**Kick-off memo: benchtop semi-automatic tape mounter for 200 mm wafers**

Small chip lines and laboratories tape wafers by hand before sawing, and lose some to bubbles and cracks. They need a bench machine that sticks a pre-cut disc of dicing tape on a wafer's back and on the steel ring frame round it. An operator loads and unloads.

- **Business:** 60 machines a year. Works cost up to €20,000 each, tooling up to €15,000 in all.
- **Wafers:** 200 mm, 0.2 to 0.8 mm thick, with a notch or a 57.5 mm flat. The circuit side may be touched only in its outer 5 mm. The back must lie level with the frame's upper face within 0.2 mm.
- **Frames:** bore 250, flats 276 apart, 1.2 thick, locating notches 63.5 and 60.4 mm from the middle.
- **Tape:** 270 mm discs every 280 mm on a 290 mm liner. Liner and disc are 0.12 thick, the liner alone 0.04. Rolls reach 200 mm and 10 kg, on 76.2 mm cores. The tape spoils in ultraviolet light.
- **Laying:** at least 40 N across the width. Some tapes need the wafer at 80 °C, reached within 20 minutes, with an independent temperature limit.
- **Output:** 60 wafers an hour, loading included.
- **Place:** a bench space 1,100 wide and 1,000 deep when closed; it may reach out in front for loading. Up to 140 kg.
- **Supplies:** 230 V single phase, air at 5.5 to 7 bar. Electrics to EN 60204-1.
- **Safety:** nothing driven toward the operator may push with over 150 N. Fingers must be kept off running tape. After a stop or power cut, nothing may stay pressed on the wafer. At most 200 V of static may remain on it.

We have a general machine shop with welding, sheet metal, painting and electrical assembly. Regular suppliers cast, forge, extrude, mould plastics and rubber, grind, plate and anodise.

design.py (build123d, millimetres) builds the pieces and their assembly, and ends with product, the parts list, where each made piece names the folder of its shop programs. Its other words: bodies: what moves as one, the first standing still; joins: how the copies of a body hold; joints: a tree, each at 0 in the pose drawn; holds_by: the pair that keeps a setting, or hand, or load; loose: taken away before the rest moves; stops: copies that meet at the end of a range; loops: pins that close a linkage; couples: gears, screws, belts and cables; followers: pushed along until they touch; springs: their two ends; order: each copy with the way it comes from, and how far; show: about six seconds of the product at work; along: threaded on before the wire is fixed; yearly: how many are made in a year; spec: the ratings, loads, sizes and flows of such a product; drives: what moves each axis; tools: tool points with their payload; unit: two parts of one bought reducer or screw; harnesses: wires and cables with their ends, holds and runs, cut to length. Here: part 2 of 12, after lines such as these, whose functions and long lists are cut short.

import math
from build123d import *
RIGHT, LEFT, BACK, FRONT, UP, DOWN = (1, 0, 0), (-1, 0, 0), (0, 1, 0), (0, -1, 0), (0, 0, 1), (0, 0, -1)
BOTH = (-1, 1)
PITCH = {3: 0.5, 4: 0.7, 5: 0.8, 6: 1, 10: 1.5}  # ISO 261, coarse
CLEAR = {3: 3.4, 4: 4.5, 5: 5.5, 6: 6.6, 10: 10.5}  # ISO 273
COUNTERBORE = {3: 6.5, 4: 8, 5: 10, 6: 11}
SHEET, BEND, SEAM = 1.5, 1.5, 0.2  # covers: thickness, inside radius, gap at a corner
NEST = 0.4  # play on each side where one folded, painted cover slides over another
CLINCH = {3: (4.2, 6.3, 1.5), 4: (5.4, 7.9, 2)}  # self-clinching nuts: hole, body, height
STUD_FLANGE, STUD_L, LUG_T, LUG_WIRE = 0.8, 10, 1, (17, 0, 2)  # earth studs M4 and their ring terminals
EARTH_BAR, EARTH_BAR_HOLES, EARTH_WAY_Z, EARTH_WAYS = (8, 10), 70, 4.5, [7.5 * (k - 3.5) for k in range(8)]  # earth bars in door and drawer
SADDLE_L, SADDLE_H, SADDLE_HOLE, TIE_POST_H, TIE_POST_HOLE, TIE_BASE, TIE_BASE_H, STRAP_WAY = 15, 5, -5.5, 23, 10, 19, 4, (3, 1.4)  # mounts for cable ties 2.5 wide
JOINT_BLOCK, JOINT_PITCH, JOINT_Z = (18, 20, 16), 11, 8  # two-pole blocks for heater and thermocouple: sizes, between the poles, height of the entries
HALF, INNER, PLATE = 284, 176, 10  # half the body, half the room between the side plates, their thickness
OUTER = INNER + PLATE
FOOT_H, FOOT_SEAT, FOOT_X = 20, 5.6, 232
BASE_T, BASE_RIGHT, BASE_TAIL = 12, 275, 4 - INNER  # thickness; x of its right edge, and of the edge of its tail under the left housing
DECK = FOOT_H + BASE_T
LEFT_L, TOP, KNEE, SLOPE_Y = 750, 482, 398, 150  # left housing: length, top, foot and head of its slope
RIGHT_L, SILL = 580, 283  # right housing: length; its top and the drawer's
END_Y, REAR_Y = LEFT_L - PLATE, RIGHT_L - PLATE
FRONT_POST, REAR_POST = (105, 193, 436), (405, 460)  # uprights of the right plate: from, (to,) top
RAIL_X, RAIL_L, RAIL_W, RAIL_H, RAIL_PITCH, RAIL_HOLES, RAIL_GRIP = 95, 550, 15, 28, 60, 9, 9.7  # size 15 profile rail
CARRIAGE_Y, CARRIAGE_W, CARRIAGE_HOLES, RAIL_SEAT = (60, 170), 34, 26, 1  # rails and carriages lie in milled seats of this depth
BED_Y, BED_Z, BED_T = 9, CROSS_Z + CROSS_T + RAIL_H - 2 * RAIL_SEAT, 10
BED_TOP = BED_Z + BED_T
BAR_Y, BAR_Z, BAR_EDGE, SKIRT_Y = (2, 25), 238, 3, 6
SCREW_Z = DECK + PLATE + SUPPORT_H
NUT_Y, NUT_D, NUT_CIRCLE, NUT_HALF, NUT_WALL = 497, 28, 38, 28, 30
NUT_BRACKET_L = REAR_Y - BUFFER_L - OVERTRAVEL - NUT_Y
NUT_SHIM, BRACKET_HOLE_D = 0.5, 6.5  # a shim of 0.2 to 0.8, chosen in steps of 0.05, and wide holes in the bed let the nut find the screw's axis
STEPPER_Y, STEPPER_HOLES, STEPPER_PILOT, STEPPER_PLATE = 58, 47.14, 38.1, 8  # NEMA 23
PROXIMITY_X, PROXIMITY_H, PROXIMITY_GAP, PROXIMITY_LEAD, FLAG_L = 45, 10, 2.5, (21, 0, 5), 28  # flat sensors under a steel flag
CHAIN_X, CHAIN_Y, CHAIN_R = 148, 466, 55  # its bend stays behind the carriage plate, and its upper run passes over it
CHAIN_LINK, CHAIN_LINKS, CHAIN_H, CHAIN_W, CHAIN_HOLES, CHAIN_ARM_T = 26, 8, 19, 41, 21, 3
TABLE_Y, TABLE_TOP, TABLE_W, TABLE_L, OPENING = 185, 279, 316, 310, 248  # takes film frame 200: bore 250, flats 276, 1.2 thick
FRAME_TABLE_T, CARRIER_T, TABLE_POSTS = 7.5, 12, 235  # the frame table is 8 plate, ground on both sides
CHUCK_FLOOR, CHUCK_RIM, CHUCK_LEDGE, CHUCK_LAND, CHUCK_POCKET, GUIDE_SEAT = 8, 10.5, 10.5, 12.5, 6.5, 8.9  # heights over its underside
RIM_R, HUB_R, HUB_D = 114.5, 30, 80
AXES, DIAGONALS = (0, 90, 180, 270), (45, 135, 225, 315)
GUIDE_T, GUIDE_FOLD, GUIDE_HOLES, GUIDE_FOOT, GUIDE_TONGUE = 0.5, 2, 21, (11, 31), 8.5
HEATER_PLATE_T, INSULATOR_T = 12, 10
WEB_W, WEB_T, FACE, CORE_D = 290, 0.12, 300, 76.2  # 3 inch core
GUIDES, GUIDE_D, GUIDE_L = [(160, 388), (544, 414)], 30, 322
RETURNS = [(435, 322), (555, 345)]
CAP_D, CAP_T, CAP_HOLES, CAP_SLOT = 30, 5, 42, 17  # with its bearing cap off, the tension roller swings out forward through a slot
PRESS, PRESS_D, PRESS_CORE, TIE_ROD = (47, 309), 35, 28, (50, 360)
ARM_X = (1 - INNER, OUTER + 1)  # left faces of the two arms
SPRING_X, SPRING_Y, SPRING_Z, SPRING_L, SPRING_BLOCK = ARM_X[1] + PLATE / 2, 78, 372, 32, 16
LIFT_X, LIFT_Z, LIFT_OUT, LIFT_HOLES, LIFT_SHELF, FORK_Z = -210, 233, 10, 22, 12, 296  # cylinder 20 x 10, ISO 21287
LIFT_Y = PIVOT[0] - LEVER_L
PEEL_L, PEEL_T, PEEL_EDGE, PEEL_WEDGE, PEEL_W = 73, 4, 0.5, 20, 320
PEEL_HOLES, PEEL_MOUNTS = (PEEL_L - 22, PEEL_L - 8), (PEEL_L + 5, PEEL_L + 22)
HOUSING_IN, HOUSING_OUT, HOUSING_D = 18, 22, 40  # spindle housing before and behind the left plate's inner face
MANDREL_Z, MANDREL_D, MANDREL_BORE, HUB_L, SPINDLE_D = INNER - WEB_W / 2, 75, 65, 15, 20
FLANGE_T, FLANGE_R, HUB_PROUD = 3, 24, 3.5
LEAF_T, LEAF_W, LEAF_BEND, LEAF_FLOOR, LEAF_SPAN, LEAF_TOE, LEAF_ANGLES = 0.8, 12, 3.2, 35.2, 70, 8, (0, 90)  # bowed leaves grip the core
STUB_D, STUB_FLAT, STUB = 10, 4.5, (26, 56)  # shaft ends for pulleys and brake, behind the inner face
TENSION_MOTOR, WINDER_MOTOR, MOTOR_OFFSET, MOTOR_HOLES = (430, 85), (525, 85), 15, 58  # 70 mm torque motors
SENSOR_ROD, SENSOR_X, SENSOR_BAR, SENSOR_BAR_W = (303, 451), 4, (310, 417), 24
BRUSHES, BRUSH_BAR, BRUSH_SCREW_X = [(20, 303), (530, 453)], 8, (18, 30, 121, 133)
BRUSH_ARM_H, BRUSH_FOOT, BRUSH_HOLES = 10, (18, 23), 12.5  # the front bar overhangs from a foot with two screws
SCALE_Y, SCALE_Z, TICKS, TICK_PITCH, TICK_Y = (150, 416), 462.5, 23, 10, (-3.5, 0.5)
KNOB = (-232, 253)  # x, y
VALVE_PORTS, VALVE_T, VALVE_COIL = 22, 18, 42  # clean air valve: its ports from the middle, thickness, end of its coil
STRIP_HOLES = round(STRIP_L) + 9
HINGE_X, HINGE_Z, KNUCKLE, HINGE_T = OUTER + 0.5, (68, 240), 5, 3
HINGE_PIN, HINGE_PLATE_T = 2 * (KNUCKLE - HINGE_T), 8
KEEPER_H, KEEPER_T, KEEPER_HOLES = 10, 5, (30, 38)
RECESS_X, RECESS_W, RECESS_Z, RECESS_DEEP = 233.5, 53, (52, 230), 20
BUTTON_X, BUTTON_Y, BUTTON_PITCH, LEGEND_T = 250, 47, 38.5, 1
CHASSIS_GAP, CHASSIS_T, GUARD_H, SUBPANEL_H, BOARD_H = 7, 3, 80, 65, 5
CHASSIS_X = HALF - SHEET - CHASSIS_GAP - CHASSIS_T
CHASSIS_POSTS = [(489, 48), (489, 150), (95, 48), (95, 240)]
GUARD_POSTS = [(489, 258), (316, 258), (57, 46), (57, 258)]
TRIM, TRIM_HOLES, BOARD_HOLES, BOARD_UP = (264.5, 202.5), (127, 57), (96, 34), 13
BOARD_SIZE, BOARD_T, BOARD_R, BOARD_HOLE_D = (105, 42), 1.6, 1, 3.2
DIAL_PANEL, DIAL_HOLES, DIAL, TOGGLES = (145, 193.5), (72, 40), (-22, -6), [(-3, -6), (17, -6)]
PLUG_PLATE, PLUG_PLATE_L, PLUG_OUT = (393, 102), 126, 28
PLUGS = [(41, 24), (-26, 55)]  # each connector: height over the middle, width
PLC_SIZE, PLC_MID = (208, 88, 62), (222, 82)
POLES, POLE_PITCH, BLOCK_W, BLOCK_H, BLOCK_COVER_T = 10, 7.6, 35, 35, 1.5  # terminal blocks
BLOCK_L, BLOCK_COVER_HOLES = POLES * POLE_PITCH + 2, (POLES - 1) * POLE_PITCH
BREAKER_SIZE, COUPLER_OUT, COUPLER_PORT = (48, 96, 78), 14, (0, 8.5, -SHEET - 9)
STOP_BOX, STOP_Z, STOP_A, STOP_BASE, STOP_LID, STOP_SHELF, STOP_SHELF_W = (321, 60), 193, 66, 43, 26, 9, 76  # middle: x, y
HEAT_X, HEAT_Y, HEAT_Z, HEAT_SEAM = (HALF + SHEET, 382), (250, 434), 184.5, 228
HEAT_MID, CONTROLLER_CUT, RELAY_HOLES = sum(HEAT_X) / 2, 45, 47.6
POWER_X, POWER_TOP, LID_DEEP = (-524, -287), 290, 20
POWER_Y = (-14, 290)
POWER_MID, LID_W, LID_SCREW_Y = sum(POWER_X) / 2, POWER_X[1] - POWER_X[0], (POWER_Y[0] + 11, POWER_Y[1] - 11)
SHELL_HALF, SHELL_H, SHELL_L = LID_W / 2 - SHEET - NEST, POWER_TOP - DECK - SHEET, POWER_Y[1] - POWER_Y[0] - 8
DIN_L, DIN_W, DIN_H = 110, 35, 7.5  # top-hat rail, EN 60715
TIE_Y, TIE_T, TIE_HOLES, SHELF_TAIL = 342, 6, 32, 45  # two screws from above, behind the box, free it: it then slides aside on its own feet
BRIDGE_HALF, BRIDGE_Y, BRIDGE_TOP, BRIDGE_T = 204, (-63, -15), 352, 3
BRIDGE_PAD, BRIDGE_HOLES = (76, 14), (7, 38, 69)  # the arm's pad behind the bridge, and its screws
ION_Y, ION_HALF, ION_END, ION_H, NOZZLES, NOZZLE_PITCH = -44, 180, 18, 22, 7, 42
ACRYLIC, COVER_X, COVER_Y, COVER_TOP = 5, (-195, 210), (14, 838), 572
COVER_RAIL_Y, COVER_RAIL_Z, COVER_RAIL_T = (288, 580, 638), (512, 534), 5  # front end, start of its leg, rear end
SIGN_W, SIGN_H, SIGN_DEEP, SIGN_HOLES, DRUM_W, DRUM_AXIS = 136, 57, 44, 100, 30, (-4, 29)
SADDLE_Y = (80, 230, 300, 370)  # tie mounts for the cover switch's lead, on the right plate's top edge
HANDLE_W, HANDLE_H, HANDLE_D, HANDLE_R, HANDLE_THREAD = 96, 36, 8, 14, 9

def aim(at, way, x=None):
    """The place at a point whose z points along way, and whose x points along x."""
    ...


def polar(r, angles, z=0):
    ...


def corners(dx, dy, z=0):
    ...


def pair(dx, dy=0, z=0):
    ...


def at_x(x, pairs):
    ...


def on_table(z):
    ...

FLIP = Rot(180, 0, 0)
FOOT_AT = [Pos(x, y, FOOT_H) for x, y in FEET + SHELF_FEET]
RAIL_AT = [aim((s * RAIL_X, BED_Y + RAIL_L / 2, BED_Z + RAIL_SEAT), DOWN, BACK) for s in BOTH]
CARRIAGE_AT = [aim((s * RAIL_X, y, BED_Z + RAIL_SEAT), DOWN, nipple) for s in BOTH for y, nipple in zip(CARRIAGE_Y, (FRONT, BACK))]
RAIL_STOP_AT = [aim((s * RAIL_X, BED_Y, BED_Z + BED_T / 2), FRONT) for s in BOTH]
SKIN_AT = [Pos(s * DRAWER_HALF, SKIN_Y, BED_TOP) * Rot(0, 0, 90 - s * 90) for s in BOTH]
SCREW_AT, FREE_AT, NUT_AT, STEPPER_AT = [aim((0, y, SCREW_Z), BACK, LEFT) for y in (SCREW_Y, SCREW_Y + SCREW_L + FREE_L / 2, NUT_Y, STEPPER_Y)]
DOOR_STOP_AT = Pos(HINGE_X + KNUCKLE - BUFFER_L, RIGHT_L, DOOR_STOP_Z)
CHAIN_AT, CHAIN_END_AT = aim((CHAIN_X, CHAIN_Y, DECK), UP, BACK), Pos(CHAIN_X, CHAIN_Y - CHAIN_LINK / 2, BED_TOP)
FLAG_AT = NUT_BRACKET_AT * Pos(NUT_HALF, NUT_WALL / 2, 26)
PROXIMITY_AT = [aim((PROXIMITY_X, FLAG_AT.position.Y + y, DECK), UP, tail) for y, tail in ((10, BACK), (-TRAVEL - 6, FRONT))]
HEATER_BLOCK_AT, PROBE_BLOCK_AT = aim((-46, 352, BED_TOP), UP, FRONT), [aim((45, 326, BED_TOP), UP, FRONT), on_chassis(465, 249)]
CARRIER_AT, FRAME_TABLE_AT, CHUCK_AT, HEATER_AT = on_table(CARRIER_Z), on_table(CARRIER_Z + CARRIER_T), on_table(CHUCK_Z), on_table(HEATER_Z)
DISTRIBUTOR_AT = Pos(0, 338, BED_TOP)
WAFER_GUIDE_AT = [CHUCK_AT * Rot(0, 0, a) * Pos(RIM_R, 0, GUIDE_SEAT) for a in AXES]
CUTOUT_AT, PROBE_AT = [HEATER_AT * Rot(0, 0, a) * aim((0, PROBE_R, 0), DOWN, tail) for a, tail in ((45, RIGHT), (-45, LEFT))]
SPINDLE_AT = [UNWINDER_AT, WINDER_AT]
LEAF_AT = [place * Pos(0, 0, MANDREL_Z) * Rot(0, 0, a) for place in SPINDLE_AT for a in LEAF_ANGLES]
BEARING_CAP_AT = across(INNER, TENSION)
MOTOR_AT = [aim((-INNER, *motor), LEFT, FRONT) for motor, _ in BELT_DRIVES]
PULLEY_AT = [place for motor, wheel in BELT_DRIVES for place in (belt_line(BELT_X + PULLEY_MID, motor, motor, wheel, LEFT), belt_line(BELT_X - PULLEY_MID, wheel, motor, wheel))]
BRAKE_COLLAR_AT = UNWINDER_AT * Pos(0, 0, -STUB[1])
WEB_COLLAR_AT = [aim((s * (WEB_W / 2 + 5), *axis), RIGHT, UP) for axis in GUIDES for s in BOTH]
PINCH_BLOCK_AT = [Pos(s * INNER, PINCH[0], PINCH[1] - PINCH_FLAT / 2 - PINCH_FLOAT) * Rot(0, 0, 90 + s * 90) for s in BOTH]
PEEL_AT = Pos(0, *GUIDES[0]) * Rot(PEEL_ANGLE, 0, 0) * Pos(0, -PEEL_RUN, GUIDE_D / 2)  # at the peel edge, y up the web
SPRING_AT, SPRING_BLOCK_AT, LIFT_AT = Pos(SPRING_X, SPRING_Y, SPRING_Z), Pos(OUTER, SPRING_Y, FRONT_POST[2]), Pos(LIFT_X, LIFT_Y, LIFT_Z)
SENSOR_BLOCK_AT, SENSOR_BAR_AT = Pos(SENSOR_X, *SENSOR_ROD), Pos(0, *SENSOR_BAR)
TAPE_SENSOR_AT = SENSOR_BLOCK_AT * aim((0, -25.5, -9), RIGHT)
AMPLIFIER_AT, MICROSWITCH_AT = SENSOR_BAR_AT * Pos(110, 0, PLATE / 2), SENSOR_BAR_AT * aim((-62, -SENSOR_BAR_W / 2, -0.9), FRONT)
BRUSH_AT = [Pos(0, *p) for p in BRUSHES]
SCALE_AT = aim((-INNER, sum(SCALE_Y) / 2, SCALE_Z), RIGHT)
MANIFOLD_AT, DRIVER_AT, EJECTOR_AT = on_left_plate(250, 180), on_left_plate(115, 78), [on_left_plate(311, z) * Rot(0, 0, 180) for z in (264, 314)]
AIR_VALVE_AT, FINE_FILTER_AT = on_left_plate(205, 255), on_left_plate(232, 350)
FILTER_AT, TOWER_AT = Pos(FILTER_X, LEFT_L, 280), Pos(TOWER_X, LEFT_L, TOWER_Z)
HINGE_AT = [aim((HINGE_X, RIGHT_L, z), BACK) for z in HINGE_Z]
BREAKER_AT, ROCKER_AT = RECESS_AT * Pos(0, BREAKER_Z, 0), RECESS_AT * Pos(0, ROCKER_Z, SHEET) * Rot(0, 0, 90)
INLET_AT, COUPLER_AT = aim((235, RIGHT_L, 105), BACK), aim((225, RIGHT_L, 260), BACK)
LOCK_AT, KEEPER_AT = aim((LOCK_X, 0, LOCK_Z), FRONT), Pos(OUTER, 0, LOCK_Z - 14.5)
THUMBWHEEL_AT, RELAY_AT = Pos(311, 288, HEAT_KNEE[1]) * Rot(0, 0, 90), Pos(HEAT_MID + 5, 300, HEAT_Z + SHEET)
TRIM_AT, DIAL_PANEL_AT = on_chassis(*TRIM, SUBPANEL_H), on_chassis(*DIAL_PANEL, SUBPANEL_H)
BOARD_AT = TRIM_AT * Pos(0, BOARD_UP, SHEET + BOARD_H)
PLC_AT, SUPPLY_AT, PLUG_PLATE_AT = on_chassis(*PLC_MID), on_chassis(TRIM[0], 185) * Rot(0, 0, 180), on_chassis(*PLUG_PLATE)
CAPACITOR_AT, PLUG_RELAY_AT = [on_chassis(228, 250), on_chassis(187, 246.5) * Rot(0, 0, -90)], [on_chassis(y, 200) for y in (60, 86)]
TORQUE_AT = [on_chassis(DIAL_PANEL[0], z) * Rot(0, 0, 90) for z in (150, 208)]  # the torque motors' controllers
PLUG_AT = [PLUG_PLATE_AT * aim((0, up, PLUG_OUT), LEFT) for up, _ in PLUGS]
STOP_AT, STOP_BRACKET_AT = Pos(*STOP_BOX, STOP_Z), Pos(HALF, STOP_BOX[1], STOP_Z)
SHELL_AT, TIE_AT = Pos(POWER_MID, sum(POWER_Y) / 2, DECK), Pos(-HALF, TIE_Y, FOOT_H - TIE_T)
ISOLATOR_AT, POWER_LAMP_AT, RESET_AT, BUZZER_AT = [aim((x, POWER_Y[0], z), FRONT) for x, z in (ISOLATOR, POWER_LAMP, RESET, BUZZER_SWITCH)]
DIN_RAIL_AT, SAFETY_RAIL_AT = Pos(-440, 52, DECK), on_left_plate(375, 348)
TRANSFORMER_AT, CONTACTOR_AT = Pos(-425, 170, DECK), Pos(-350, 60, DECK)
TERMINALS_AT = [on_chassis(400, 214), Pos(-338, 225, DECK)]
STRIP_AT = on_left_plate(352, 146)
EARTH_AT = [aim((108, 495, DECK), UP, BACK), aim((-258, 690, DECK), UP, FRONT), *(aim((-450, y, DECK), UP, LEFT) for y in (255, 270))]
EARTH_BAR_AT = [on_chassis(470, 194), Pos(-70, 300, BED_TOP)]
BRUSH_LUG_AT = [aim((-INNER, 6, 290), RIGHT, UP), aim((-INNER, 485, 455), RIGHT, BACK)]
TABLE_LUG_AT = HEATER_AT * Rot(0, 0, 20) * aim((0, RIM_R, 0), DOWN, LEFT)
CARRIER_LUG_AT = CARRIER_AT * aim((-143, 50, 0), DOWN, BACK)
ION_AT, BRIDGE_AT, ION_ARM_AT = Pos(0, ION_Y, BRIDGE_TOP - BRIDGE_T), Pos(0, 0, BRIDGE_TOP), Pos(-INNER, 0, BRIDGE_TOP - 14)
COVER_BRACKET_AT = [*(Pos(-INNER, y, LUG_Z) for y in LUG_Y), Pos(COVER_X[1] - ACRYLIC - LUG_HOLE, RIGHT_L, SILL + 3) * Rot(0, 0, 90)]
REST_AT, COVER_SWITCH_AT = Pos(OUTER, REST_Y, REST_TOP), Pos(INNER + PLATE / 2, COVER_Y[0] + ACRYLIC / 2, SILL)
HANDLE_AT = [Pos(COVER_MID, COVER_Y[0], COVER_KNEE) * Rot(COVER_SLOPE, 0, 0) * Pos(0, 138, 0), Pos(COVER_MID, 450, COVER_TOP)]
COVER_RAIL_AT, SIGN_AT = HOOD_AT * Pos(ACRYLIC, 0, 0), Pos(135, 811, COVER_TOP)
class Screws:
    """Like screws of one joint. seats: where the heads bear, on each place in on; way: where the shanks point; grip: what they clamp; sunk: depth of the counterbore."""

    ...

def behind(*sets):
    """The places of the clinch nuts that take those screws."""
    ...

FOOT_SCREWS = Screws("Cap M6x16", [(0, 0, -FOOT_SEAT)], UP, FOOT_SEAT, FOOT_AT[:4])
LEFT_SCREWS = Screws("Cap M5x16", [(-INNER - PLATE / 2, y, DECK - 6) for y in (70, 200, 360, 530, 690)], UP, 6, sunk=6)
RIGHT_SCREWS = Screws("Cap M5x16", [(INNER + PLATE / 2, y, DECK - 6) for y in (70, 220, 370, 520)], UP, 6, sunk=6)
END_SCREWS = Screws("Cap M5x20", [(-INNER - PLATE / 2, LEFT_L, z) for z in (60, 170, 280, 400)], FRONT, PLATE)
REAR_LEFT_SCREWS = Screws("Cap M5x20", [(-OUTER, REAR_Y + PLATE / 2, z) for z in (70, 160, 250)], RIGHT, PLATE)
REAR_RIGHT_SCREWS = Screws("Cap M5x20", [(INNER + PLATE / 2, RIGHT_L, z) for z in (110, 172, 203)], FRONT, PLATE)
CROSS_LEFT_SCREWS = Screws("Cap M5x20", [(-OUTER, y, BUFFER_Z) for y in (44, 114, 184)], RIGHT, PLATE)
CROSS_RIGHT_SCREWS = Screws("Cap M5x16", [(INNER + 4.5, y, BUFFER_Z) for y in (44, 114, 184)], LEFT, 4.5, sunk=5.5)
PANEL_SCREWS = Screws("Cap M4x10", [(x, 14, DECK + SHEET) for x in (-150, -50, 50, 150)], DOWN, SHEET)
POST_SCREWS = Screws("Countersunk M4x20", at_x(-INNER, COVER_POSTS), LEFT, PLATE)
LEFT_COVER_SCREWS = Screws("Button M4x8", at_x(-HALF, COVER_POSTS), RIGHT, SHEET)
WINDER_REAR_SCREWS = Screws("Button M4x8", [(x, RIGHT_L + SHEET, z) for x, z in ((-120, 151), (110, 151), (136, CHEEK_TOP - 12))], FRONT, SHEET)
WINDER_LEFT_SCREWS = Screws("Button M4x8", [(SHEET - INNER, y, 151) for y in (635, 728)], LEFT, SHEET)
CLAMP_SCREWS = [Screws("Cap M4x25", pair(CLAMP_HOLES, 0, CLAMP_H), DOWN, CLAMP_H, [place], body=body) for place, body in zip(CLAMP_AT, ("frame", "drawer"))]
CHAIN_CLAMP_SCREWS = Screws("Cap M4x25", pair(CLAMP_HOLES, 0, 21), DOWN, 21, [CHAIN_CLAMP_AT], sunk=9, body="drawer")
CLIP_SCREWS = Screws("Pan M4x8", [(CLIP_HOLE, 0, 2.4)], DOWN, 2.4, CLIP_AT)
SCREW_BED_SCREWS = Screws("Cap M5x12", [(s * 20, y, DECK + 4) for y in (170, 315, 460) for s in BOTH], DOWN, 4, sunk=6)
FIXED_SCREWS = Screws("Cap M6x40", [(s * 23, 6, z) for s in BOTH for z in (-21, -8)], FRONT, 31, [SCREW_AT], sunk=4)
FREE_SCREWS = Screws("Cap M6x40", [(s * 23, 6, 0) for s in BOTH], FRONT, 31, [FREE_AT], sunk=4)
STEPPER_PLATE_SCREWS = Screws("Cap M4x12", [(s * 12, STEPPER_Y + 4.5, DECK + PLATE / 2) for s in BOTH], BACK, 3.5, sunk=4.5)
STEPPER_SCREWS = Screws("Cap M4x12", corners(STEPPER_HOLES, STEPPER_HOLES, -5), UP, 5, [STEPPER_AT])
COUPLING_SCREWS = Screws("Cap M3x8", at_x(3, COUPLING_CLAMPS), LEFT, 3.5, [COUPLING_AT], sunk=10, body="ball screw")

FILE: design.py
CARRIAGE_SCREWS = Screws("Cap M4x12", corners(CARRIAGE_HOLES, CARRIAGE_HOLES, RAIL_H + 7.5), DOWN, 7.5, CARRIAGE_AT, sunk=6.5)
PROXIMITY_SCREWS = Screws("Cap M3x16", [(16, s * 6, PROXIMITY_H) for s in BOTH], DOWN, PROXIMITY_H, PROXIMITY_AT)
CHAIN_SCREWS = Screws("Cap M4x10", [((0.5 - CHAIN_LINKS) * CHAIN_LINK, s * CHAIN_HOLES / 2, 2) for s in BOTH], DOWN, 2, [CHAIN_AT])
CHAIN_END_SCREWS = Screws("Button M4x12", pair(CHAIN_HOLES, 0, CHAIN_ARM_T), DOWN, CHAIN_ARM_T, [CHAIN_END_AT], body="drawer")
NUT_SCREWS = Screws("Cap M5x20", polar(NUT_CIRCLE / 2, DIAGONALS, -10), UP, 10, [NUT_AT], body="drawer")
CHAIN_ARM_SCREWS = Screws("Cap M4x10", [(RAIL_X - 18 - CHAIN_X, s * 7, CHAIN_ARM_T) for s in BOTH], DOWN, CHAIN_ARM_T, [CHAIN_END_AT], body="drawer")
FLAG_SCREWS = Screws("Cap M4x8", [(SHEET, s * 7, 0) for s in BOTH], LEFT, SHEET, [FLAG_AT], body="drawer")
BRACKET_SCREWS = Screws("Cap M5x20", corners(36, 40), DOWN, BED_T + NUT_SHIM, [Pos(0, NUT_Y + NUT_BRACKET_L / 2, BED_TOP)], body="drawer")
RAIL_SCREWS = Screws("Cap M4x16", [((k - RAIL_HOLES // 2) * RAIL_PITCH, 0, RAIL_GRIP) for k in range(RAIL_HOLES)], DOWN, RAIL_GRIP, RAIL_AT, body="drawer")

# ---- Screws of the drawer and its tables
RAIL_STOP_SCREWS = Screws("Cap M4x10", [(0, 0, 3)], DOWN, 3, RAIL_STOP_AT, body="drawer")
SKIRT_SCREWS = Screws("Cap M4x8", [(x, 35, BED_TOP + SHEET) for x in (-125, 0, 125)], DOWN, SHEET, body="drawer")
BAR_SCREWS = Screws("Cap M4x10", [(x, 17, BAR_Z - SHEET) for x in (-150, 0, 150)], UP, SHEET, body="drawer")
SKIN_SCREWS = Screws("Cap M4x8", [(-24, y, SHEET) for y in (-130, 0, 130)], DOWN, SHEET, SKIN_AT, body="drawer")
TABLE_POST_SCREWS = Screws("Cap M5x20", corners(TABLE_POSTS, TABLE_POSTS), UP, BED_T, [on_table(BED_Z)], body="drawer")
DISTRIBUTOR_SCREWS = Screws("Cap M3x25", pair(56, 0, 17), DOWN, 17, [DISTRIBUTOR_AT], body="drawer")
PEDESTAL_SCREWS = Screws("Cap M5x20", polar(HUB_R, DIAGONALS), UP, BED_T, [on_table(BED_Z)], body="drawer")
HEATER_PLATE_SCREWS = Screws("Cap M5x25", polar(HUB_R, DIAGONALS, 6), DOWN, 6 + INSULATOR_T, [HEATER_AT], sunk=6, body="wafer table")
HEATER_SCREWS = Screws("Cap M3x8", polar(73, DIAGONALS, -3), UP, 3, [HEATER_AT], body="wafer table")
CUTOUT_SCREWS = Screws("Pan M3x6", pair(24, 0, 1), DOWN, 1, [CUTOUT_AT], body="wafer table")
PROBE_SCREW = Screws("Pan M3x6", [(0, 0, 1)], DOWN, 1, [PROBE_AT], body="wafer table")
TABLE_LUG_SCREW = Screws("Pan M4x8", [(0, 0, LUG_T)], DOWN, LUG_T, [TABLE_LUG_AT], body="wafer table")
CARRIER_LUG_SCREW = Screws("Pan M4x8", [(0, 0, LUG_T)], DOWN, LUG_T, [CARRIER_LUG_AT], body="drawer")
RIM_SCREWS = Screws("Cap M4x12", polar(RIM_R, (70, 160, 250, 340), 6), DOWN, 6, [CHUCK_AT], sunk=CHUCK_RIM - 6, body="wafer table")
CHUCK_SCREWS = Screws("Cap M4x10", polar(22, (30, 150, 270), 3.5), DOWN, 3.5, [CHUCK_AT], sunk=4.5, body="wafer table")

WAFER_GUIDE_SCREWS = Screws("Cap M3x6", pair(0, GUIDE_HOLES, GUIDE_T), DOWN, GUIDE_T, WAFER_GUIDE_AT, body="wafer table")
POCKET_SCREWS = Screws("Slotted M3x5", [(RIM_R - 1, s * 10.5, CHUCK_POCKET) for s in BOTH], DOWN, 0, [CHUCK_AT * Rot(0, 0, a) for a in DIAGONALS], body="wafer table")
TABLE_SCREWS = Screws("Cross M4x30", corners(TABLE_POSTS, TABLE_POSTS), DOWN, FRAME_TABLE_T + CARRIER_T, [on_table(TABLE_TOP)], body="drawer")
CARRIER_SCREWS = Screws("Cap M5x12", corners(84, 258, 2), DOWN, 2, [FRAME_TABLE_AT], sunk=5.5, body="drawer")

# ---- Screws of the tape path
HOUSING_SCREWS = Screws("Cap M5x20", polar(26, DIAGONALS, 11), DOWN, 11, SPINDLE_AT, sunk=HOUSING_IN - 11)
FLANGE_HOLES = polar(FLANGE_R, AXES)
FLANGE_SCREWS = [Screws("Cap M4x10", FLANGE_HOLES, UP, FLANGE_T, [place * Pos(0, 0, MANDREL_Z - FLANGE_T)], body=body) for place, body in zip(SPINDLE_AT, ("unwinder", "winder"))]
LEAF_SCREWS = [Screws("Button M4x8", [(FLANGE_R, 0, WEB_W + LEAF_T)], DOWN, LEAF_T, places, body=body) for places, body in ((LEAF_AT[:2], "unwinder"), (LEAF_AT[2:], "winder"))]
BEARING_CAP_SCREWS = Screws("Cap M4x12", pair(0, CAP_HOLES, PLATE + CAP_T), DOWN, CAP_T, [BEARING_CAP_AT])
MOTOR_THREADS = [(x, y - MOTOR_OFFSET, 0) for x, y, _ in corners(MOTOR_HOLES, MOTOR_HOLES)]
MOTOR_SCREWS = [Screws("Cap M5x20", MOTOR_THREADS, DOWN, PLATE, [place * Pos(0, 0, PLATE)]) for place in MOTOR_AT]
PULLEY_SCREWS = [Screws("Set M4x6", [(STUB_FLAT + 6, 0, 4)], LEFT, 0, [place], body=body)
                 for place, body in zip([*PULLEY_AT, BRAKE_COLLAR_AT], ("tension motor", "tension roller", "winder motor", "winder", "unwinder"))]  # with threadlocker
COLLAR_SCREWS = [Screws("Set M4x6", [(GUIDE_D / 2 + 6, 0, 0)], LEFT, 0, WEB_COLLAR_AT[2 * k:2 * k + 2], body=body) for k, body in enumerate(("front guide", "rear guide"))]
SHAFT_LEFT_SCREWS = Screws("Cap M5x20", at_x(-OUTER, GUIDES + RETURNS), RIGHT, PLATE)
SHAFT_RIGHT_SCREWS = Screws("Cap M5x20", at_x(OUTER, GUIDES + RETURNS), LEFT, PLATE)
PINCH_BLOCK_SCREWS = [Screws("Cap M4x20", [(-PLATE, s * 7, -10) for s in BOTH], RIGHT, PLATE, [place]) for place in PINCH_BLOCK_AT]
PEEL_SCREWS = Screws("Cap M4x10", [(s * 153, y, 0) for s in BOTH for y in PEEL_HOLES], DOWN, PEEL_T, [PEEL_AT])
PEEL_LEFT_SCREWS = Screws("Cap M4x20", [(-OUTER, y, -8) for y in PEEL_MOUNTS], RIGHT, PLATE, [PEEL_AT])
PEEL_RIGHT_SCREWS = Screws("Cap M4x20", [(OUTER, y, -8) for y in PEEL_MOUNTS], LEFT, PLATE, [PEEL_AT])
ARM_LEFT_SCREWS = Screws("Countersunk M5x20", at_x(ARM_X[0], [PRESS, TIE_ROD]), RIGHT, PLATE, body="press arms")
ARM_RIGHT_SCREWS = Screws("Cap M5x20", at_x(ARM_X[1] + PLATE, [PRESS, TIE_ROD]), LEFT, PLATE, body="press arms")
SPRING_BLOCK_SCREWS = Screws("Cap M4x20", [(11, y, -8) for y in (40, 56)], LEFT, 11, [SPRING_BLOCK_AT], sunk=5)
SPRING_SCREW = Screws("Adjusting M6x45", [(SPRING_X, SPRING_Y, FRONT_POST[2])], DOWN, 0)
LIFT_SHELF_SCREWS = Screws("Cap M5x16", [(4.5 - OUTER, LIFT_Y + s * 22, LIFT_Z - LIFT_SHELF / 2) for s in BOTH], LEFT, 4.5, sunk=5.5)
LIFT_SCREWS = Screws("Cap M5x20", corners(LIFT_HOLES, LIFT_HOLES, -LIFT_SHELF), UP, LIFT_SHELF, [LIFT_AT])
FORK_SCREW = Screws("Cap M6x16", [(LIFT_X, LIFT_Y, FORK_Z + 6)], DOWN, 6, body="lift rod")
SENSOR_BAR_SCREWS = Screws("Cap M5x20", [(-OUTER, s * 6, 0) for s in BOTH], RIGHT, PLATE, [SENSOR_BAR_AT])
TAPE_SENSOR_SCREWS = Screws("Cap M3x16", pair(25.4, 0, 10.8), DOWN, 10.8, [TAPE_SENSOR_AT])
AMPLIFIER_SCREWS = Screws("Cap M3x8", pair(80, 0, 2), DOWN, 2, [AMPLIFIER_AT])
MICROSWITCH_SCREWS = Screws("Cap M3x16", pair(22, 0, 10), DOWN, 10, [MICROSWITCH_AT])
BRUSH_ARM_SCREWS = Screws("Cap M4x20", [(-OUTER, 0, z) for z in (0, -BRUSH_HOLES)], RIGHT, PLATE, BRUSH_AT[:1])
BRUSH_LEFT_SCREW = Screws("Cap M4x20", at_x(-OUTER, BRUSHES[1:]), RIGHT, PLATE)
BRUSH_RIGHT_SCREW = Screws("Cap M4x20", at_x(OUTER, BRUSHES[1:]), LEFT, PLATE)
BRUSH_SCREWS = Screws("Pan M3x6", [(s * x, -BRUSH_BAR / 2 - SHEET, 0) for s in BOTH for x in BRUSH_SCREW_X], BACK, SHEET, BRUSH_AT)
BRUSH_LUG_SCREWS = Screws("Pan M4x8", [(0, 0, LUG_T)], DOWN, LUG_T, BRUSH_LUG_AT)
SCALE_SCREWS = Screws("Pan M3x6", pair(SCALE_Y[1] - SCALE_Y[0] - 12, 0, LEGEND_T), DOWN, LEGEND_T, [SCALE_AT])

# ---- Screws in and on the left housing
REGULATOR_SCREWS = Screws("Cap M4x10", [(-OUTER - 2, KNOB[1] + s * 26, TOP - 55) for s in BOTH], RIGHT, 2)
MANIFOLD_SCREWS = Screws("Cap M4x20", pair(80, 0, 12), DOWN, 12, [MANIFOLD_AT])
EJECTOR_SCREWS = Screws("Cap M3x25", pair(24, 0, 17), DOWN, 17, EJECTOR_AT)
AIR_VALVE_SCREWS = Screws("Cap M3x25", pair(16, 20, VALVE_T), DOWN, VALVE_T, [AIR_VALVE_AT])
FINE_FILTER_SCREWS = Screws("Cap M3x8", pair(30, 0, 3), DOWN, 3, [FINE_FILTER_AT])
DRIVER_SCREWS = Screws("Cap M4x10", pair(110, 0, 3), DOWN, 3, [DRIVER_AT])
SAFETY_SCREWS = Screws("Pan M4x8", pair(DIN_L - 20, 0, 1), DOWN, 1, [SAFETY_RAIL_AT])
FILTER_SCREWS = Screws("Cap M4x10", [(s * 28, 2, -20) for s in BOTH], FRONT, 2, [FILTER_AT])
TOWER_SCREWS = Screws("Cap M4x12", [(s * 21, 4, -15) for s in BOTH], FRONT, 4, [TOWER_AT])

# ---- Screws of the right housing
HINGE_HOLES = [(16, s * 15, HINGE_T) for s in BOTH]
HINGE_FRAME_SCREWS = Screws("Button M4x12", HINGE_HOLES, DOWN, HINGE_T, [place * Rot(0, 0, 180) for place in HINGE_AT])
HINGE_DOOR_SCREWS = Screws("Button M4x12", HINGE_HOLES, DOWN, HINGE_T + SHEET, HINGE_AT, body="door")
DOOR_STOP_SCREWS = Screws("Cap M4x20", [(-12, -PLATE, s * 7) for s in BOTH], BACK, PLATE, [DOOR_STOP_AT])
KEEPER_SCREWS = Screws("Cap M4x12", [(KEEPER_T, y, 0) for y in KEEPER_HOLES], LEFT, KEEPER_T, [KEEPER_AT])
STOP_BRACKET_SCREWS = Screws("Cap M4x10", [(4.5, s * 24, -28) for s in BOTH], LEFT, 4.5 + SHEET, [STOP_BRACKET_AT], sunk=4.5, body="door")
STOP_SHELF_SCREWS = Screws("Cap M3x16", [(STOP_SHELF / 2, y, -3.5) for y in (-32, -11, 11, 32)], DOWN, STOP_SHELF - 3.5, [STOP_BRACKET_AT], sunk=3.5, body="door")
TRAY_SCREWS = Screws("Button M4x8", [(HEAT_X[0] + SHEET, y, 218) for y in (275, 410)], LEFT, 3 * SHEET, body="door")
BREAKER_SCREWS = Screws("Pan M4x8", pair(0, 83, SHEET), DOWN, SHEET, [BREAKER_AT], body="door")
INLET_SCREWS = Screws("Pan M3x12", pair(0, 40, 6), DOWN, 6 + SHEET, [INLET_AT], body="door")
CHASSIS_SCREWS = Screws("Pan M4x8", at_x(CHASSIS_X, CHASSIS_POSTS), RIGHT, CHASSIS_T, body="door")
GUARD_SCREWS = Screws("Pan M3x8", at_x(CHASSIS_X - GUARD_H - 3, GUARD_POSTS), RIGHT, 3, body="door")
TRIM_SCREWS = Screws("Pan M3x6", corners(*TRIM_HOLES, SHEET), DOWN, SHEET, [TRIM_AT], body="door")
DIAL_SCREWS = Screws("Pan M3x6", corners(*DIAL_HOLES, SHEET), DOWN, SHEET, [DIAL_PANEL_AT], body="door")
BOARD_SCREWS = Screws("Pan M3x5", corners(*BOARD_HOLES, BOARD_T), DOWN, BOARD_T, [BOARD_AT], body="door")
PLC_SCREWS = Screws("Pan M3x6", corners(PLC_SIZE[0] + 12, PLC_SIZE[1] - 18, 3), DOWN, 3, [PLC_AT], body="door")
SUPPLY_SCREWS = Screws("Pan M3x6", pair(55, 0, -CHASSIS_T), UP, CHASSIS_T, [SUPPLY_AT], body="door")
CAPACITOR_SCREWS = Screws("Pan M3x6", [(21, 0, 3)], DOWN, 3, CAPACITOR_AT, body="door")
TORQUE_SCREWS = Screws("Pan M3x6", pair(0, RELAY_HOLES, 3), DOWN, 3, TORQUE_AT, body="door")
PLUG_RELAY_SCREWS = Screws("Pan M3x6", pair(0, 52, 3), DOWN, 3, PLUG_RELAY_AT, body="door")
TERMINAL_SCREWS = [Screws("Pan M3x8", pair(0, 86, 3), DOWN, 3, [place], body=body) for place, body in zip(TERMINALS_AT, ("door", "frame"))]
TERMINAL_COVER_SCREWS = Screws("Pan M3x6", pair(0, BLOCK_COVER_HOLES, BLOCK_H + BLOCK_COVER_T), DOWN, BLOCK_COVER_T, TERMINALS_AT[:1], body="door")
STRIP_SCREWS = Screws("Pan M3x8", pair(0, STRIP_HOLES, 3), DOWN, 3, [STRIP_AT])
BASE_EARTH_SCREWS, SHELF_EARTH_SCREWS = [Screws("Pan M4x8", [(0, 0, LUG_T)], DOWN, LUG_T, places) for places in (EARTH_AT[:2], EARTH_AT[2:])]
EARTH_BAR_SCREWS = [Screws("Cap M4x16", pair(0, EARTH_BAR_HOLES, EARTH_BAR[1]), DOWN, EARTH_BAR[1], [place], body=body) for place, body in zip(EARTH_BAR_AT, ("door", "drawer"))]
PLUG_PLATE_SCREWS = Screws("Pan M3x6", [(12, y, SHEET) for y in (-52, 15, 56)], DOWN, SHEET, [PLUG_PLATE_AT], body="door")
PLUG_SCREWS = [Screws("Pan M3x6", pair(wide + 8, 0, 2), DOWN, 2 + SHEET, [place], body="door") for place, (_, wide) in zip(PLUG_AT, PLUGS)]
STOP_SCREWS = Screws("Cap M4x10", pair(40, 50, 2.5), DOWN, 2.5, [STOP_AT], body="door")
RELAY_SCREWS = Screws("Pan M3x8", pair(0, RELAY_HOLES, 3), DOWN, 3 + 2 * SHEET, [RELAY_AT], body="door")
HEAT_CASE_SCREWS = Screws("Pan M3x6", [(HEAT_MID + s * 30, HEAT_Y[1], 215) for s in BOTH], FRONT, 2 * SHEET, body="door")
DOOR_TOP_SCREW = Screws("Pan M3x5", [(207, 122, SILL)], DOWN, SHEET, body="door")  # closes a spare fixing point

# ---- Screws of the power box
SHELF_FOOT_SCREWS = Screws("Cap M6x16", [(0, 0, -FOOT_SEAT)], UP, FOOT_SEAT, FOOT_AT[4:])
TIE_SCREWS = Screws("Cap M5x16", corners(TIE_HOLES, TIE_HOLES)[2:], UP, TIE_T, [TIE_AT])
SHELF_SCREWS = Screws("Cap M5x20", corners(TIE_HOLES, TIE_HOLES, TIE_T + BASE_T)[:2], DOWN, BASE_T, [TIE_AT])
SHELL_SCREWS = Screws("Countersunk M4x20", corners(208, 220, -BASE_T), UP, BASE_T + SHEET, [SHELL_AT])
LID_SCREWS = [Screws("Pan M3x6", [(x, y, z) for y in LID_SCREW_Y for z in (94, 239)], way, 2 * SHEET + NEST) for x, way in zip(POWER_X, (RIGHT, LEFT))]
LID_TOP_SCREWS = Screws("Pan M3x6", [(POWER_MID, y, POWER_TOP) for y in LID_SCREW_Y], DOWN, 2 * SHEET)
ISOLATOR_SCREWS = Screws("Pan M4x8", corners(48, 68, -SHEET - 2), UP, SHEET + 2, [ISOLATOR_AT])
TRANSFORMER_SCREWS = Screws("Cap M5x12", corners(90, 106, 2), DOWN, 2, [TRANSFORMER_AT])
CONTACTOR_SCREWS = Screws("Cap M4x10", pair(35, 66, 3), DOWN, 3, [CONTACTOR_AT])
DIN_SCREWS = Screws("Pan M4x8", pair(DIN_L - 20, 0, 1), DOWN, 1, [DIN_RAIL_AT])

# ---- Screws of the ionizer and the cover
ION_ARM_SCREWS = Screws("Cap M5x20", [(-PLATE, 6.5, s * 6) for s in BOTH], RIGHT, PLATE, [ION_ARM_AT])
BRIDGE_SCREWS = Screws("Cap M5x12", [(x, BRIDGE_Y[1] - BRIDGE_T, 0) for x in BRIDGE_HOLES], BACK, BRIDGE_T, [ION_ARM_AT])
ION_HOLES = corners(2 * ION_HALF + 22, 19)
ION_SCREWS = Screws("Cap M5x12", ION_HOLES, DOWN, BRIDGE_T, [ION_AT * Pos(0, 0, BRIDGE_T)])

COVER_BRACKET_SCREWS = [Screws("Cap M4x20", [(-PLATE, s * 9, -11) for s in BOTH], RIGHT, PLATE, places) for places in (COVER_BRACKET_AT[:2], COVER_BRACKET_AT[2:])]
REST_SCREWS = Screws("Cap M4x20", [(-PLATE, s * 7, -6.5) for s in BOTH], RIGHT, PLATE, [REST_AT])
WALL_STOP_SCREW = Screws("Cap M3x6", [(15, 0, 0)], DOWN, 0, [REST_AT])  # its head keeps the cover's wall from being pushed in
COVER_SWITCH_SCREWS = Screws("Cap M3x25", pair(0, 15, 18), DOWN, 18, [COVER_SWITCH_AT])
HANDLE_SCREWS = Screws("Button M4x12", pair(HANDLE_W, 0, -ACRYLIC), UP, ACRYLIC, HANDLE_AT, body="cover")
SIGN_SCREWS = Screws("Button M4x12", pair(SIGN_HOLES, 0, -ACRYLIC), UP, ACRYLIC, [SIGN_AT], body="cover")
COVER_RAIL_SCREWS = Screws("Button M4x10", [(COVER_X[0], COVER_RAIL_Y[0] + 15 + 140 * k, sum(COVER_RAIL_Z) / 2) for k in range(3)], RIGHT, ACRYLIC, body="cover")


# ---- Mounts for cable ties, and screws of the wiring
class Ties:
    """Like mounts on one face of a host. points: for each name, its place and the way in which the bundle passes. Bases stick on; the others take a screw."""

    every = []
    HEIGHT = {"Cable saddle": SADDLE_H, "Cable tie": TIE_POST_H, "Tie base": TIE_BASE_H}

    def __init__(self, piece, host, face, points, body="frame"):
        self.piece, self.host, self.face, self.body, self.points = piece, f"{host}-1", face, body, list(points)
        self.places = [aim(at, face, way) for at, way in points.values()]
        before = sum(len(t.places) for t in Ties.every if t.piece == piece)
        self.names = [f"{piece}-{before + k + 1}" for k in range(len(points))]
        size, self.screws = "Pan M3x6" if host == "Chassis" else "Pan M3x8", []
        if piece == "Cable saddle":
            self.screws = [Screws(size, [(SADDLE_HOLE, 0, 2)], DOWN, 2, self.places, sunk=3, body=body)]
        if piece == "Cable tie":
            self.screws = [Screws(size, [(TIE_POST_HOLE, 0, 3)], DOWN, 3, self.places, body=body)]
        Ties.every.append(self)


def tie_screws(host):
    return [s for t in Ties.every if t.host == f"{host}-1" for s in t.screws]


def tie_places(piece):
    return [place for t in Ties.every if t.piece == piece for place in t.places]


def door(y, z, high=0):
    """A point so high over the control chassis."""
    return (CHASSIS_X - high, y, z)


def left(y, z, high=0):
    """A point in the left housing, so high over the left plate."""
    return (-OUTER - high, y, z)


LOOM_X, LOOM_Z = (126, 147), (122, 104)  # signal and power loom on the rear plate: where they fall, and where they cross behind the drawer
HEATER_LANE, PROBE_LANE, FLOOR_LANE = 88, 72, -238  # along the base: x
BASE_TIES = [
    Ties("Cable saddle", "Base plate", UP, {
        "base corner": ((124, 556, DECK), LEFT), **{f"heater {k}": ((HEATER_LANE, y, DECK), FRONT) for k, y in enumerate((490, 395, 290), 1)},
        **{f"probe {k}": ((PROBE_LANE, y, DECK), FRONT) for k, y in enumerate((490, 370, 250), 1)}, "drawer out": ((-75, 170, DECK), BACK),
        **{f"stepper {k}": ((-138, y, DECK), BACK) for k, y in enumerate((90, 140), 1)}, "tubes 4": ((CHAIN_X, 165, DECK), BACK),
        **{f"floor {k}": ((FLOOR_LANE, y, DECK), FRONT) for k, y in enumerate((640, 500, 362), 1)}}),
    Ties("Cable tie", "Base plate", UP, {"tubes 1": ((-105, 140, DECK), FRONT), "tubes 3": ((105, 72, DECK), (1, 0.5, 0)), "probe 4": ((116, 192, DECK), LEFT)}),
    Ties("Cable saddle", "Stepper plate", UP, {"tubes 2": ((0, STEPPER_Y + STEPPER_PLATE / 2, SCREW_Z + 30), RIGHT)}),
    Ties("Tie base", "Fixed support", UP, {"over screw": ((0, 124, SCREW_Z + 18), LEFT)})]
REAR_TIES = Ties("Cable saddle", "Rear plate", FRONT, {
    **{f"{loom} 1": ((x, REAR_Y, 180), DOWN) for loom, x in zip(("signal", "power"), LOOM_X)},
    **{f"{loom} {k}": ((x, REAR_Y, z + rise), LEFT) for loom, z in zip(("signal", "power"), LOOM_Z) for k, x, rise in ((2, 80, 0), (3, -10, 0), (4, -95, 9))},
    **{f"{loom} 5": ((x, REAR_Y, 168), UP) for loom, x in (("signal", -132), ("power", -153))}, "heater fall": ((LOOM_X[1] + 8, REAR_Y, 90), DOWN),
    "drawer in": ((PROXIMITY_X, REAR_Y, 62), UP), **{f"cover {k}": ((x, REAR_Y, 276), LEFT) for k, x in enumerate((120, 0, -120), 5)}})
INNER_TIES = [
    Ties("Cable tie", "Left plate", RIGHT, {f"{loom} {k}": ((-INNER, y, z), FRONT) for loom, z in (("signal", 236), ("power", 256)) for k, y in ((6, 515), (7, 440))}),
    Ties("Cable saddle", "Left plate", RIGHT, {"motor": ((-INNER, 480, 128), FRONT), **{f"cover {k}": ((-INNER, y, 276), FRONT) for k, y in ((8, 525), (9, 425))}})]
SILL_TIES = Ties("Cable saddle", "Right plate", UP, {f"cover {k}": ((INNER + PLATE / 2, y, SILL), BACK) for k, y in enumerate(SADDLE_Y, 1)})
SENSOR_TIES = Ties("Cable saddle", "Sensor bar", BACK, {f"bar {k}": ((x, SENSOR_BAR[0] + SENSOR_BAR_W / 2, SENSOR_BAR[1]), LEFT) for k, x in enumerate((20, -82), 1)})
LEFT_TIES = [
    Ties("Cable tie", "Left plate", LEFT, {
        "strip": (left(392, 196), DOWN), "low 1": (left(290, 118), FRONT), "low 2": (left(208, 118), BACK), "low 3": (left(168, 146), (0, -1, 1)),
        "high 1": (left(312, 212), UP), "high 2": (left(337, 284), UP),
        "high 3": (left(337, 384), DOWN), "high 4": (left(290, 398), FRONT), "high 5": (left(185, 398), BACK), "clean air 1": (left(399, 305), UP),
        "clean air 2": (left(399, 390), UP), "table tubes": (left(194, 170), UP),
        "vacuum": (left(190, 280), UP), "gauge tubes": (left(188, 345), (0, -1, 1))}),
    Ties("Cable saddle", "Left plate", LEFT, {
        **{f"supply {k}": (left(y, z), FRONT) for k, (y, z) in enumerate(((670, 325), (570, 297), (465, 280), (400, 280)), 1)},
        "ionizer lead": (left(90, 376), BACK), "purge 1": (left(170, 416), FRONT), "purge 2": (left(60, 395), FRONT), "wafer air": (left(205, 330), DOWN)})]
END_TIES = Ties("Cable saddle", "End plate", FRONT, {f"tower {k}": ((FLOOR_LANE, END_Y, z), DOWN) for k, z in enumerate((320, 190), 1)})
LEFT_COVER_TIES = Ties("Tie base", "Left cover", RIGHT, {"gauge leads": ((SHEET - HALF, 165, 415), FRONT)})
BED_TIES = [
    Ties("Cable saddle", "Drawer bed", UP, {"heater cable": ((10, 384, BED_TOP), LEFT), "front earth 1": ((-78, 75, BED_TOP), BACK), "front earth 2": ((-78, 200, BED_TOP), BACK),
                                            "side earth": ((72, 274, BED_TOP), LEFT), "probe lead": ((45, 292, BED_TOP), BACK)}, "drawer"),
    Ties("Cable tie", "Drawer bed", UP, {"heater leads": ((-44, 306, BED_TOP), BACK), **{f"cup {k}": ((70 * s, 230, BED_TOP), (-s, 1, 0)) for k, s in ((1, 1), (2, -1))},
                                         **{f"cup {k}": ((52 * s, 200, BED_TOP), (0.6 * s, -1, 0)) for k, s in ((3, -1), (4, 1))}}, "drawer")]
CHASSIS_TIES = [
    Ties("Cable tie", "Chassis", LEFT, {**{name: (door(468, PLUG_PLATE[1] + up), FRONT) for name, (up, _) in zip(("power hood", "signal hood"), PLUGS)},
                                        "signals": (door(344, 118), UP), "at supply": (door(306, 252), FRONT), "buttons 1": (door(143, 243), BACK), "buttons 2": (door(66, 243), BACK)}, "door"),
    Ties("Cable saddle", "Chassis", LEFT, {"motors": (door(364, 186), UP), "torque": (door(205, 131.5), FRONT), "box 1": (door(346, 243), UP), "box 2": (door(432, 246), DOWN)}, "door")]
ROOF_H = 48  # the 100 V wires run under the housing's top, so high over the chassis
HOUSING_TIES = [
    Ties("Tie base", "Right housing", DOWN, {f"roof {k}": (door(y, SILL - SHEET, ROOF_H), FRONT) for k, y in enumerate((420, 340, 205, 105), 1)}, "door"),
    Ties("Tie base", "Right housing", LEFT, {**{f"stop {k}": ((HALF - SHEET, y, 269), BACK) for k, y in enumerate((75, 240, 405), 1)},
                                             **{f"hinge {k}": ((HALF - SHEET, 510, z), DOWN) for k, z in enumerate((162, 112), 1)}}, "door")]
HINGE_TIES = [
    Ties("Cable saddle", "Hinge plate", FRONT, {"power hinge": ((234, RIGHT_L - SHEET - HINGE_PLATE_T, 52), LEFT)}, "door"),
    Ties("Cable tie", "Hinge plate", FRONT, {"signal hinge": ((220, RIGHT_L - SHEET - HINGE_PLATE_T, 76), (1, 0, -1))}, "door")]
DIAL_TIE = Ties("Tie base", "Dial plate", RIGHT, {"dial plate": (door(143, 209, SUBPANEL_H), FRONT)}, "door")
BREAKER_TIE = Ties("Tie base", "Breaker", LEFT, {"breaker": ((RECESS_X - BREAKER_SIZE[0] / 2, 75, 110), UP)}, "door")
TRAY_TIE = Ties("Tie base", "Heater tray", UP, {"tray": ((338, 362, HEAT_Z + SHEET), RIGHT)}, "door")
CASE_TIE = Ties("Tie base", "Heater case", FRONT, {"case": ((350, HEAT_Y[1] - SHEET, 240), LEFT)}, "door")
SHELF_TIES = [
    Ties("Cable saddle", "Shelf", UP, {"link 1": ((-375, 8, DECK), RIGHT), "link 2": ((-317, 60, DECK), BACK), "link 3": ((-317, 170, DECK), BACK), "loop 1": ((-390, 103, DECK), RIGHT),
                                       "loop 2": ((-358, 148, DECK), BACK), "earth 1": ((-493, 222, DECK), FRONT), "earth 2": ((-493, 122, DECK), FRONT)}),
    Ties("Cable tie", "Shelf", UP, {"lid loop": ((-332, 150, DECK), FRONT)})]
SHELL_TIES = Ties("Tie base", "Power shell", RIGHT, {f"cord {k}": ((POWER_MID - SHELL_HALF + SHEET, y, z), way) for k, y, z, way in ((1, 215, 150, (0, -1, 1)), (2, 140, 190, FRONT))})

LID_TIE = Ties("Tie base", "Front lid", BACK, {"lid": ((-350, POWER_Y[0] + SHEET, 150), UP)})
BRIDGE_TIES = Ties("Tie base", "Ionizer bridge", BACK, {f"bridge {k}": ((x, BRIDGE_Y[1], BRIDGE_TOP - 12), (1, 0, rise)) for k, x, rise in ((1, -40, 0.35), (2, 160, -0.35))})
JOINT_BLOCK_SCREWS = [Screws("Cap M3x16", [(0, 0, 11)], DOWN, 11, places, sunk=JOINT_BLOCK[2] - 11, body=body)
                      for places, body in (([HEATER_BLOCK_AT, PROBE_BLOCK_AT[0]], "drawer"), (PROBE_BLOCK_AT[1:], "door"))]


# ---- Features. Each works on the part that is being built.
CUT = Mode.SUBTRACT
FROM_BASE = (Align.CENTER, Align.CENTER, Align.MIN)


def span(size, middle=0):
    return (middle - size / 2, middle + size / 2)


def rect(u, v, r=0):
    return [(u[0], v[0], r), (u[1], v[0], r), (u[1], v[1], r), (u[0], v[1], r)]


def outline(points):
    """A face through the corners (u, v) or (u, v, radius)."""
    spots, runs = [Vector(*p[:2]) for p in points], []
    for k, (p, here) in enumerate(zip(points, spots)):
        back, on = (spots[k - 1] - here).normalized(), (spots[(k + 1) % len(spots)] - here).normalized()
        r, half = p[2] if len(p) > 2 else 0, math.radians(back.get_angle(on)) / 2
        runs.append([here + back * (r / math.tan(half)), here + (back + on).normalized() * (r / math.sin(half) - r), here + on * (r / math.tan(half))] if r else [here])
    edges = []
    for run, after in zip(runs, runs[1:] + runs[:1]):
        edges += [Edge.make_three_point_arc(*run)] if len(run) > 1 else []
        edges += [Edge.make_line(run[-1], after[0])] if (run[-1] - after[0]).length > 1e-6 else []
    return Face(Wire(edges))


def slab(plane, points, thick, mode=Mode.ADD):
    """Extrudes an outline from a plane."""
    extrude(plane * outline(points), amount=thick, dir=plane.z_dir, mode=mode)


def block(x, y, z, r=0, mode=Mode.ADD, at=Pos()):
    """A box between limits, its upright edges rounded by r."""
    slab(Plane(at * Pos(0, 0, z[0])), rect(x, y, r), z[1] - z[0], mode)


def turned(points, mode=Mode.ADD):
    """Revolves an outline (radius, z) about z."""
    revolve(Plane.XZ * outline(points), Axis.Z, mode=mode)


def ring(bore, d, z, mode=Mode.ADD):
    turned(rect((bore / 2, d / 2), z), mode)


def hexagon(flats, z, mode=Mode.ADD):
    slab(Plane.XY.offset(z[0]), polar(flats / math.sqrt(3), range(0, 360, 60)), z[1] - z[0], mode)


def boss(spots, way, d, length, mode=Mode.ADD):
    with Locations(*[aim(p, way) for p in spots]):
        Cylinder(d / 2, length, align=FROM_BASE, mode=mode)


def drill(spots, way, d, depth):
    boss(spots, way, d, depth, CUT)


def tap(spots, way, m, depth):
    """Blind threads at the major diameter, with the core hole three pitches deeper."""
    drill(spots, way, m, depth)
    drill(spots, way, m - PITCH[m], depth + 3 * PITCH[m])


def bore_at(home, places, d, z):
    """Holes along the z of each place, in the piece that stands at home."""
    with Locations(*[home.inverse() * place * Pos(0, 0, z[0]) for place in places]):
        Cylinder(d / 2, z[1] - z[0], align=FROM_BASE, mode=CUT)


def window_at(home, places, wide, high, z, r=0.5):
    """Cut-outs about the z of each place, in the piece that stands at home."""
    for place in places:
        block(span(wide), span(high), z, r, CUT, home.inverse() * place)


def clear_for(home, *sets):
    """Clearance holes, with their counterbores or countersinks, in the piece that stands at home."""
    for s in sets:
        bore_at(home, s.places, CLEAR[s.m], (-s.grip, 0))
        if s.sunk:
            bore_at(home, s.places, COUNTERBORE[s.m], (0, s.sunk))
        if s.head in SUNK_HEAD:
            r = SUNK_HEAD[s.head] * s.m / 2
            with Locations(*[home.inverse() * place * FLIP for place in s.places]):
                Cone(r, s.m / 2, r - s.m / 2, align=FROM_BASE, mode=CUT)


def tap_for(home, *sets, through=0):
    """The screws' threads in the piece that stands at home: blind, or through a wall of that thickness."""
    for s in sets:
        end = s.grip + through if through else s.length + 2 * PITCH[s.m]
        bore_at(home, s.places, s.m, (-end, -s.grip))
        if not through:
            bore_at(home, s.places, s.m - PITCH[s.m], (-end - 3 * PITCH[s.m], -s.grip))


def clinch_for(home, *sets):
    """Holes for the screws' clinch nuts, in the sheet that stands at home."""
    for s in sets:
        bore_at(home, behind(s), CLINCH[s.m][0], (-SHEET, 0))


def ream_at(home, places, d, depth):
    """Blind reamed holes, with the pilot hole running on below."""
    bore_at(home, places, d, (0, depth))
    bore_at(home, places, round(d) - 0.15, (0, depth + 2))


def inside(line, t=SHEET, r=BEND):
    """Both faces of a bent sheet, as corners with radii: one follows line, the other lies t to its left. A third number at a corner is its inside radius."""
    spots, near, far = [Vector(*p[:2]) for p in line], [], []
    ways = [(b - a).normalized() for a, b in zip(spots, spots[1:])]
    for p, here, come, go in zip(line, spots, ways[:1] + ways, ways + ways[-1:]):
        turn, radius = come.cross(go).Z, p[2] if len(p) > 2 else r
        there = here + Vector(-come.Y - go.Y, come.X + go.X) * (t / (1 + come.dot(go)))
        radii = (0, 0) if abs(turn) < 1e-9 else (radius + t, radius) if turn > 0 else (radius, radius + t)
        near.append((here.X, here.Y, radii[0]))
        far.append((there.X, there.Y, radii[1]))
    return near, far
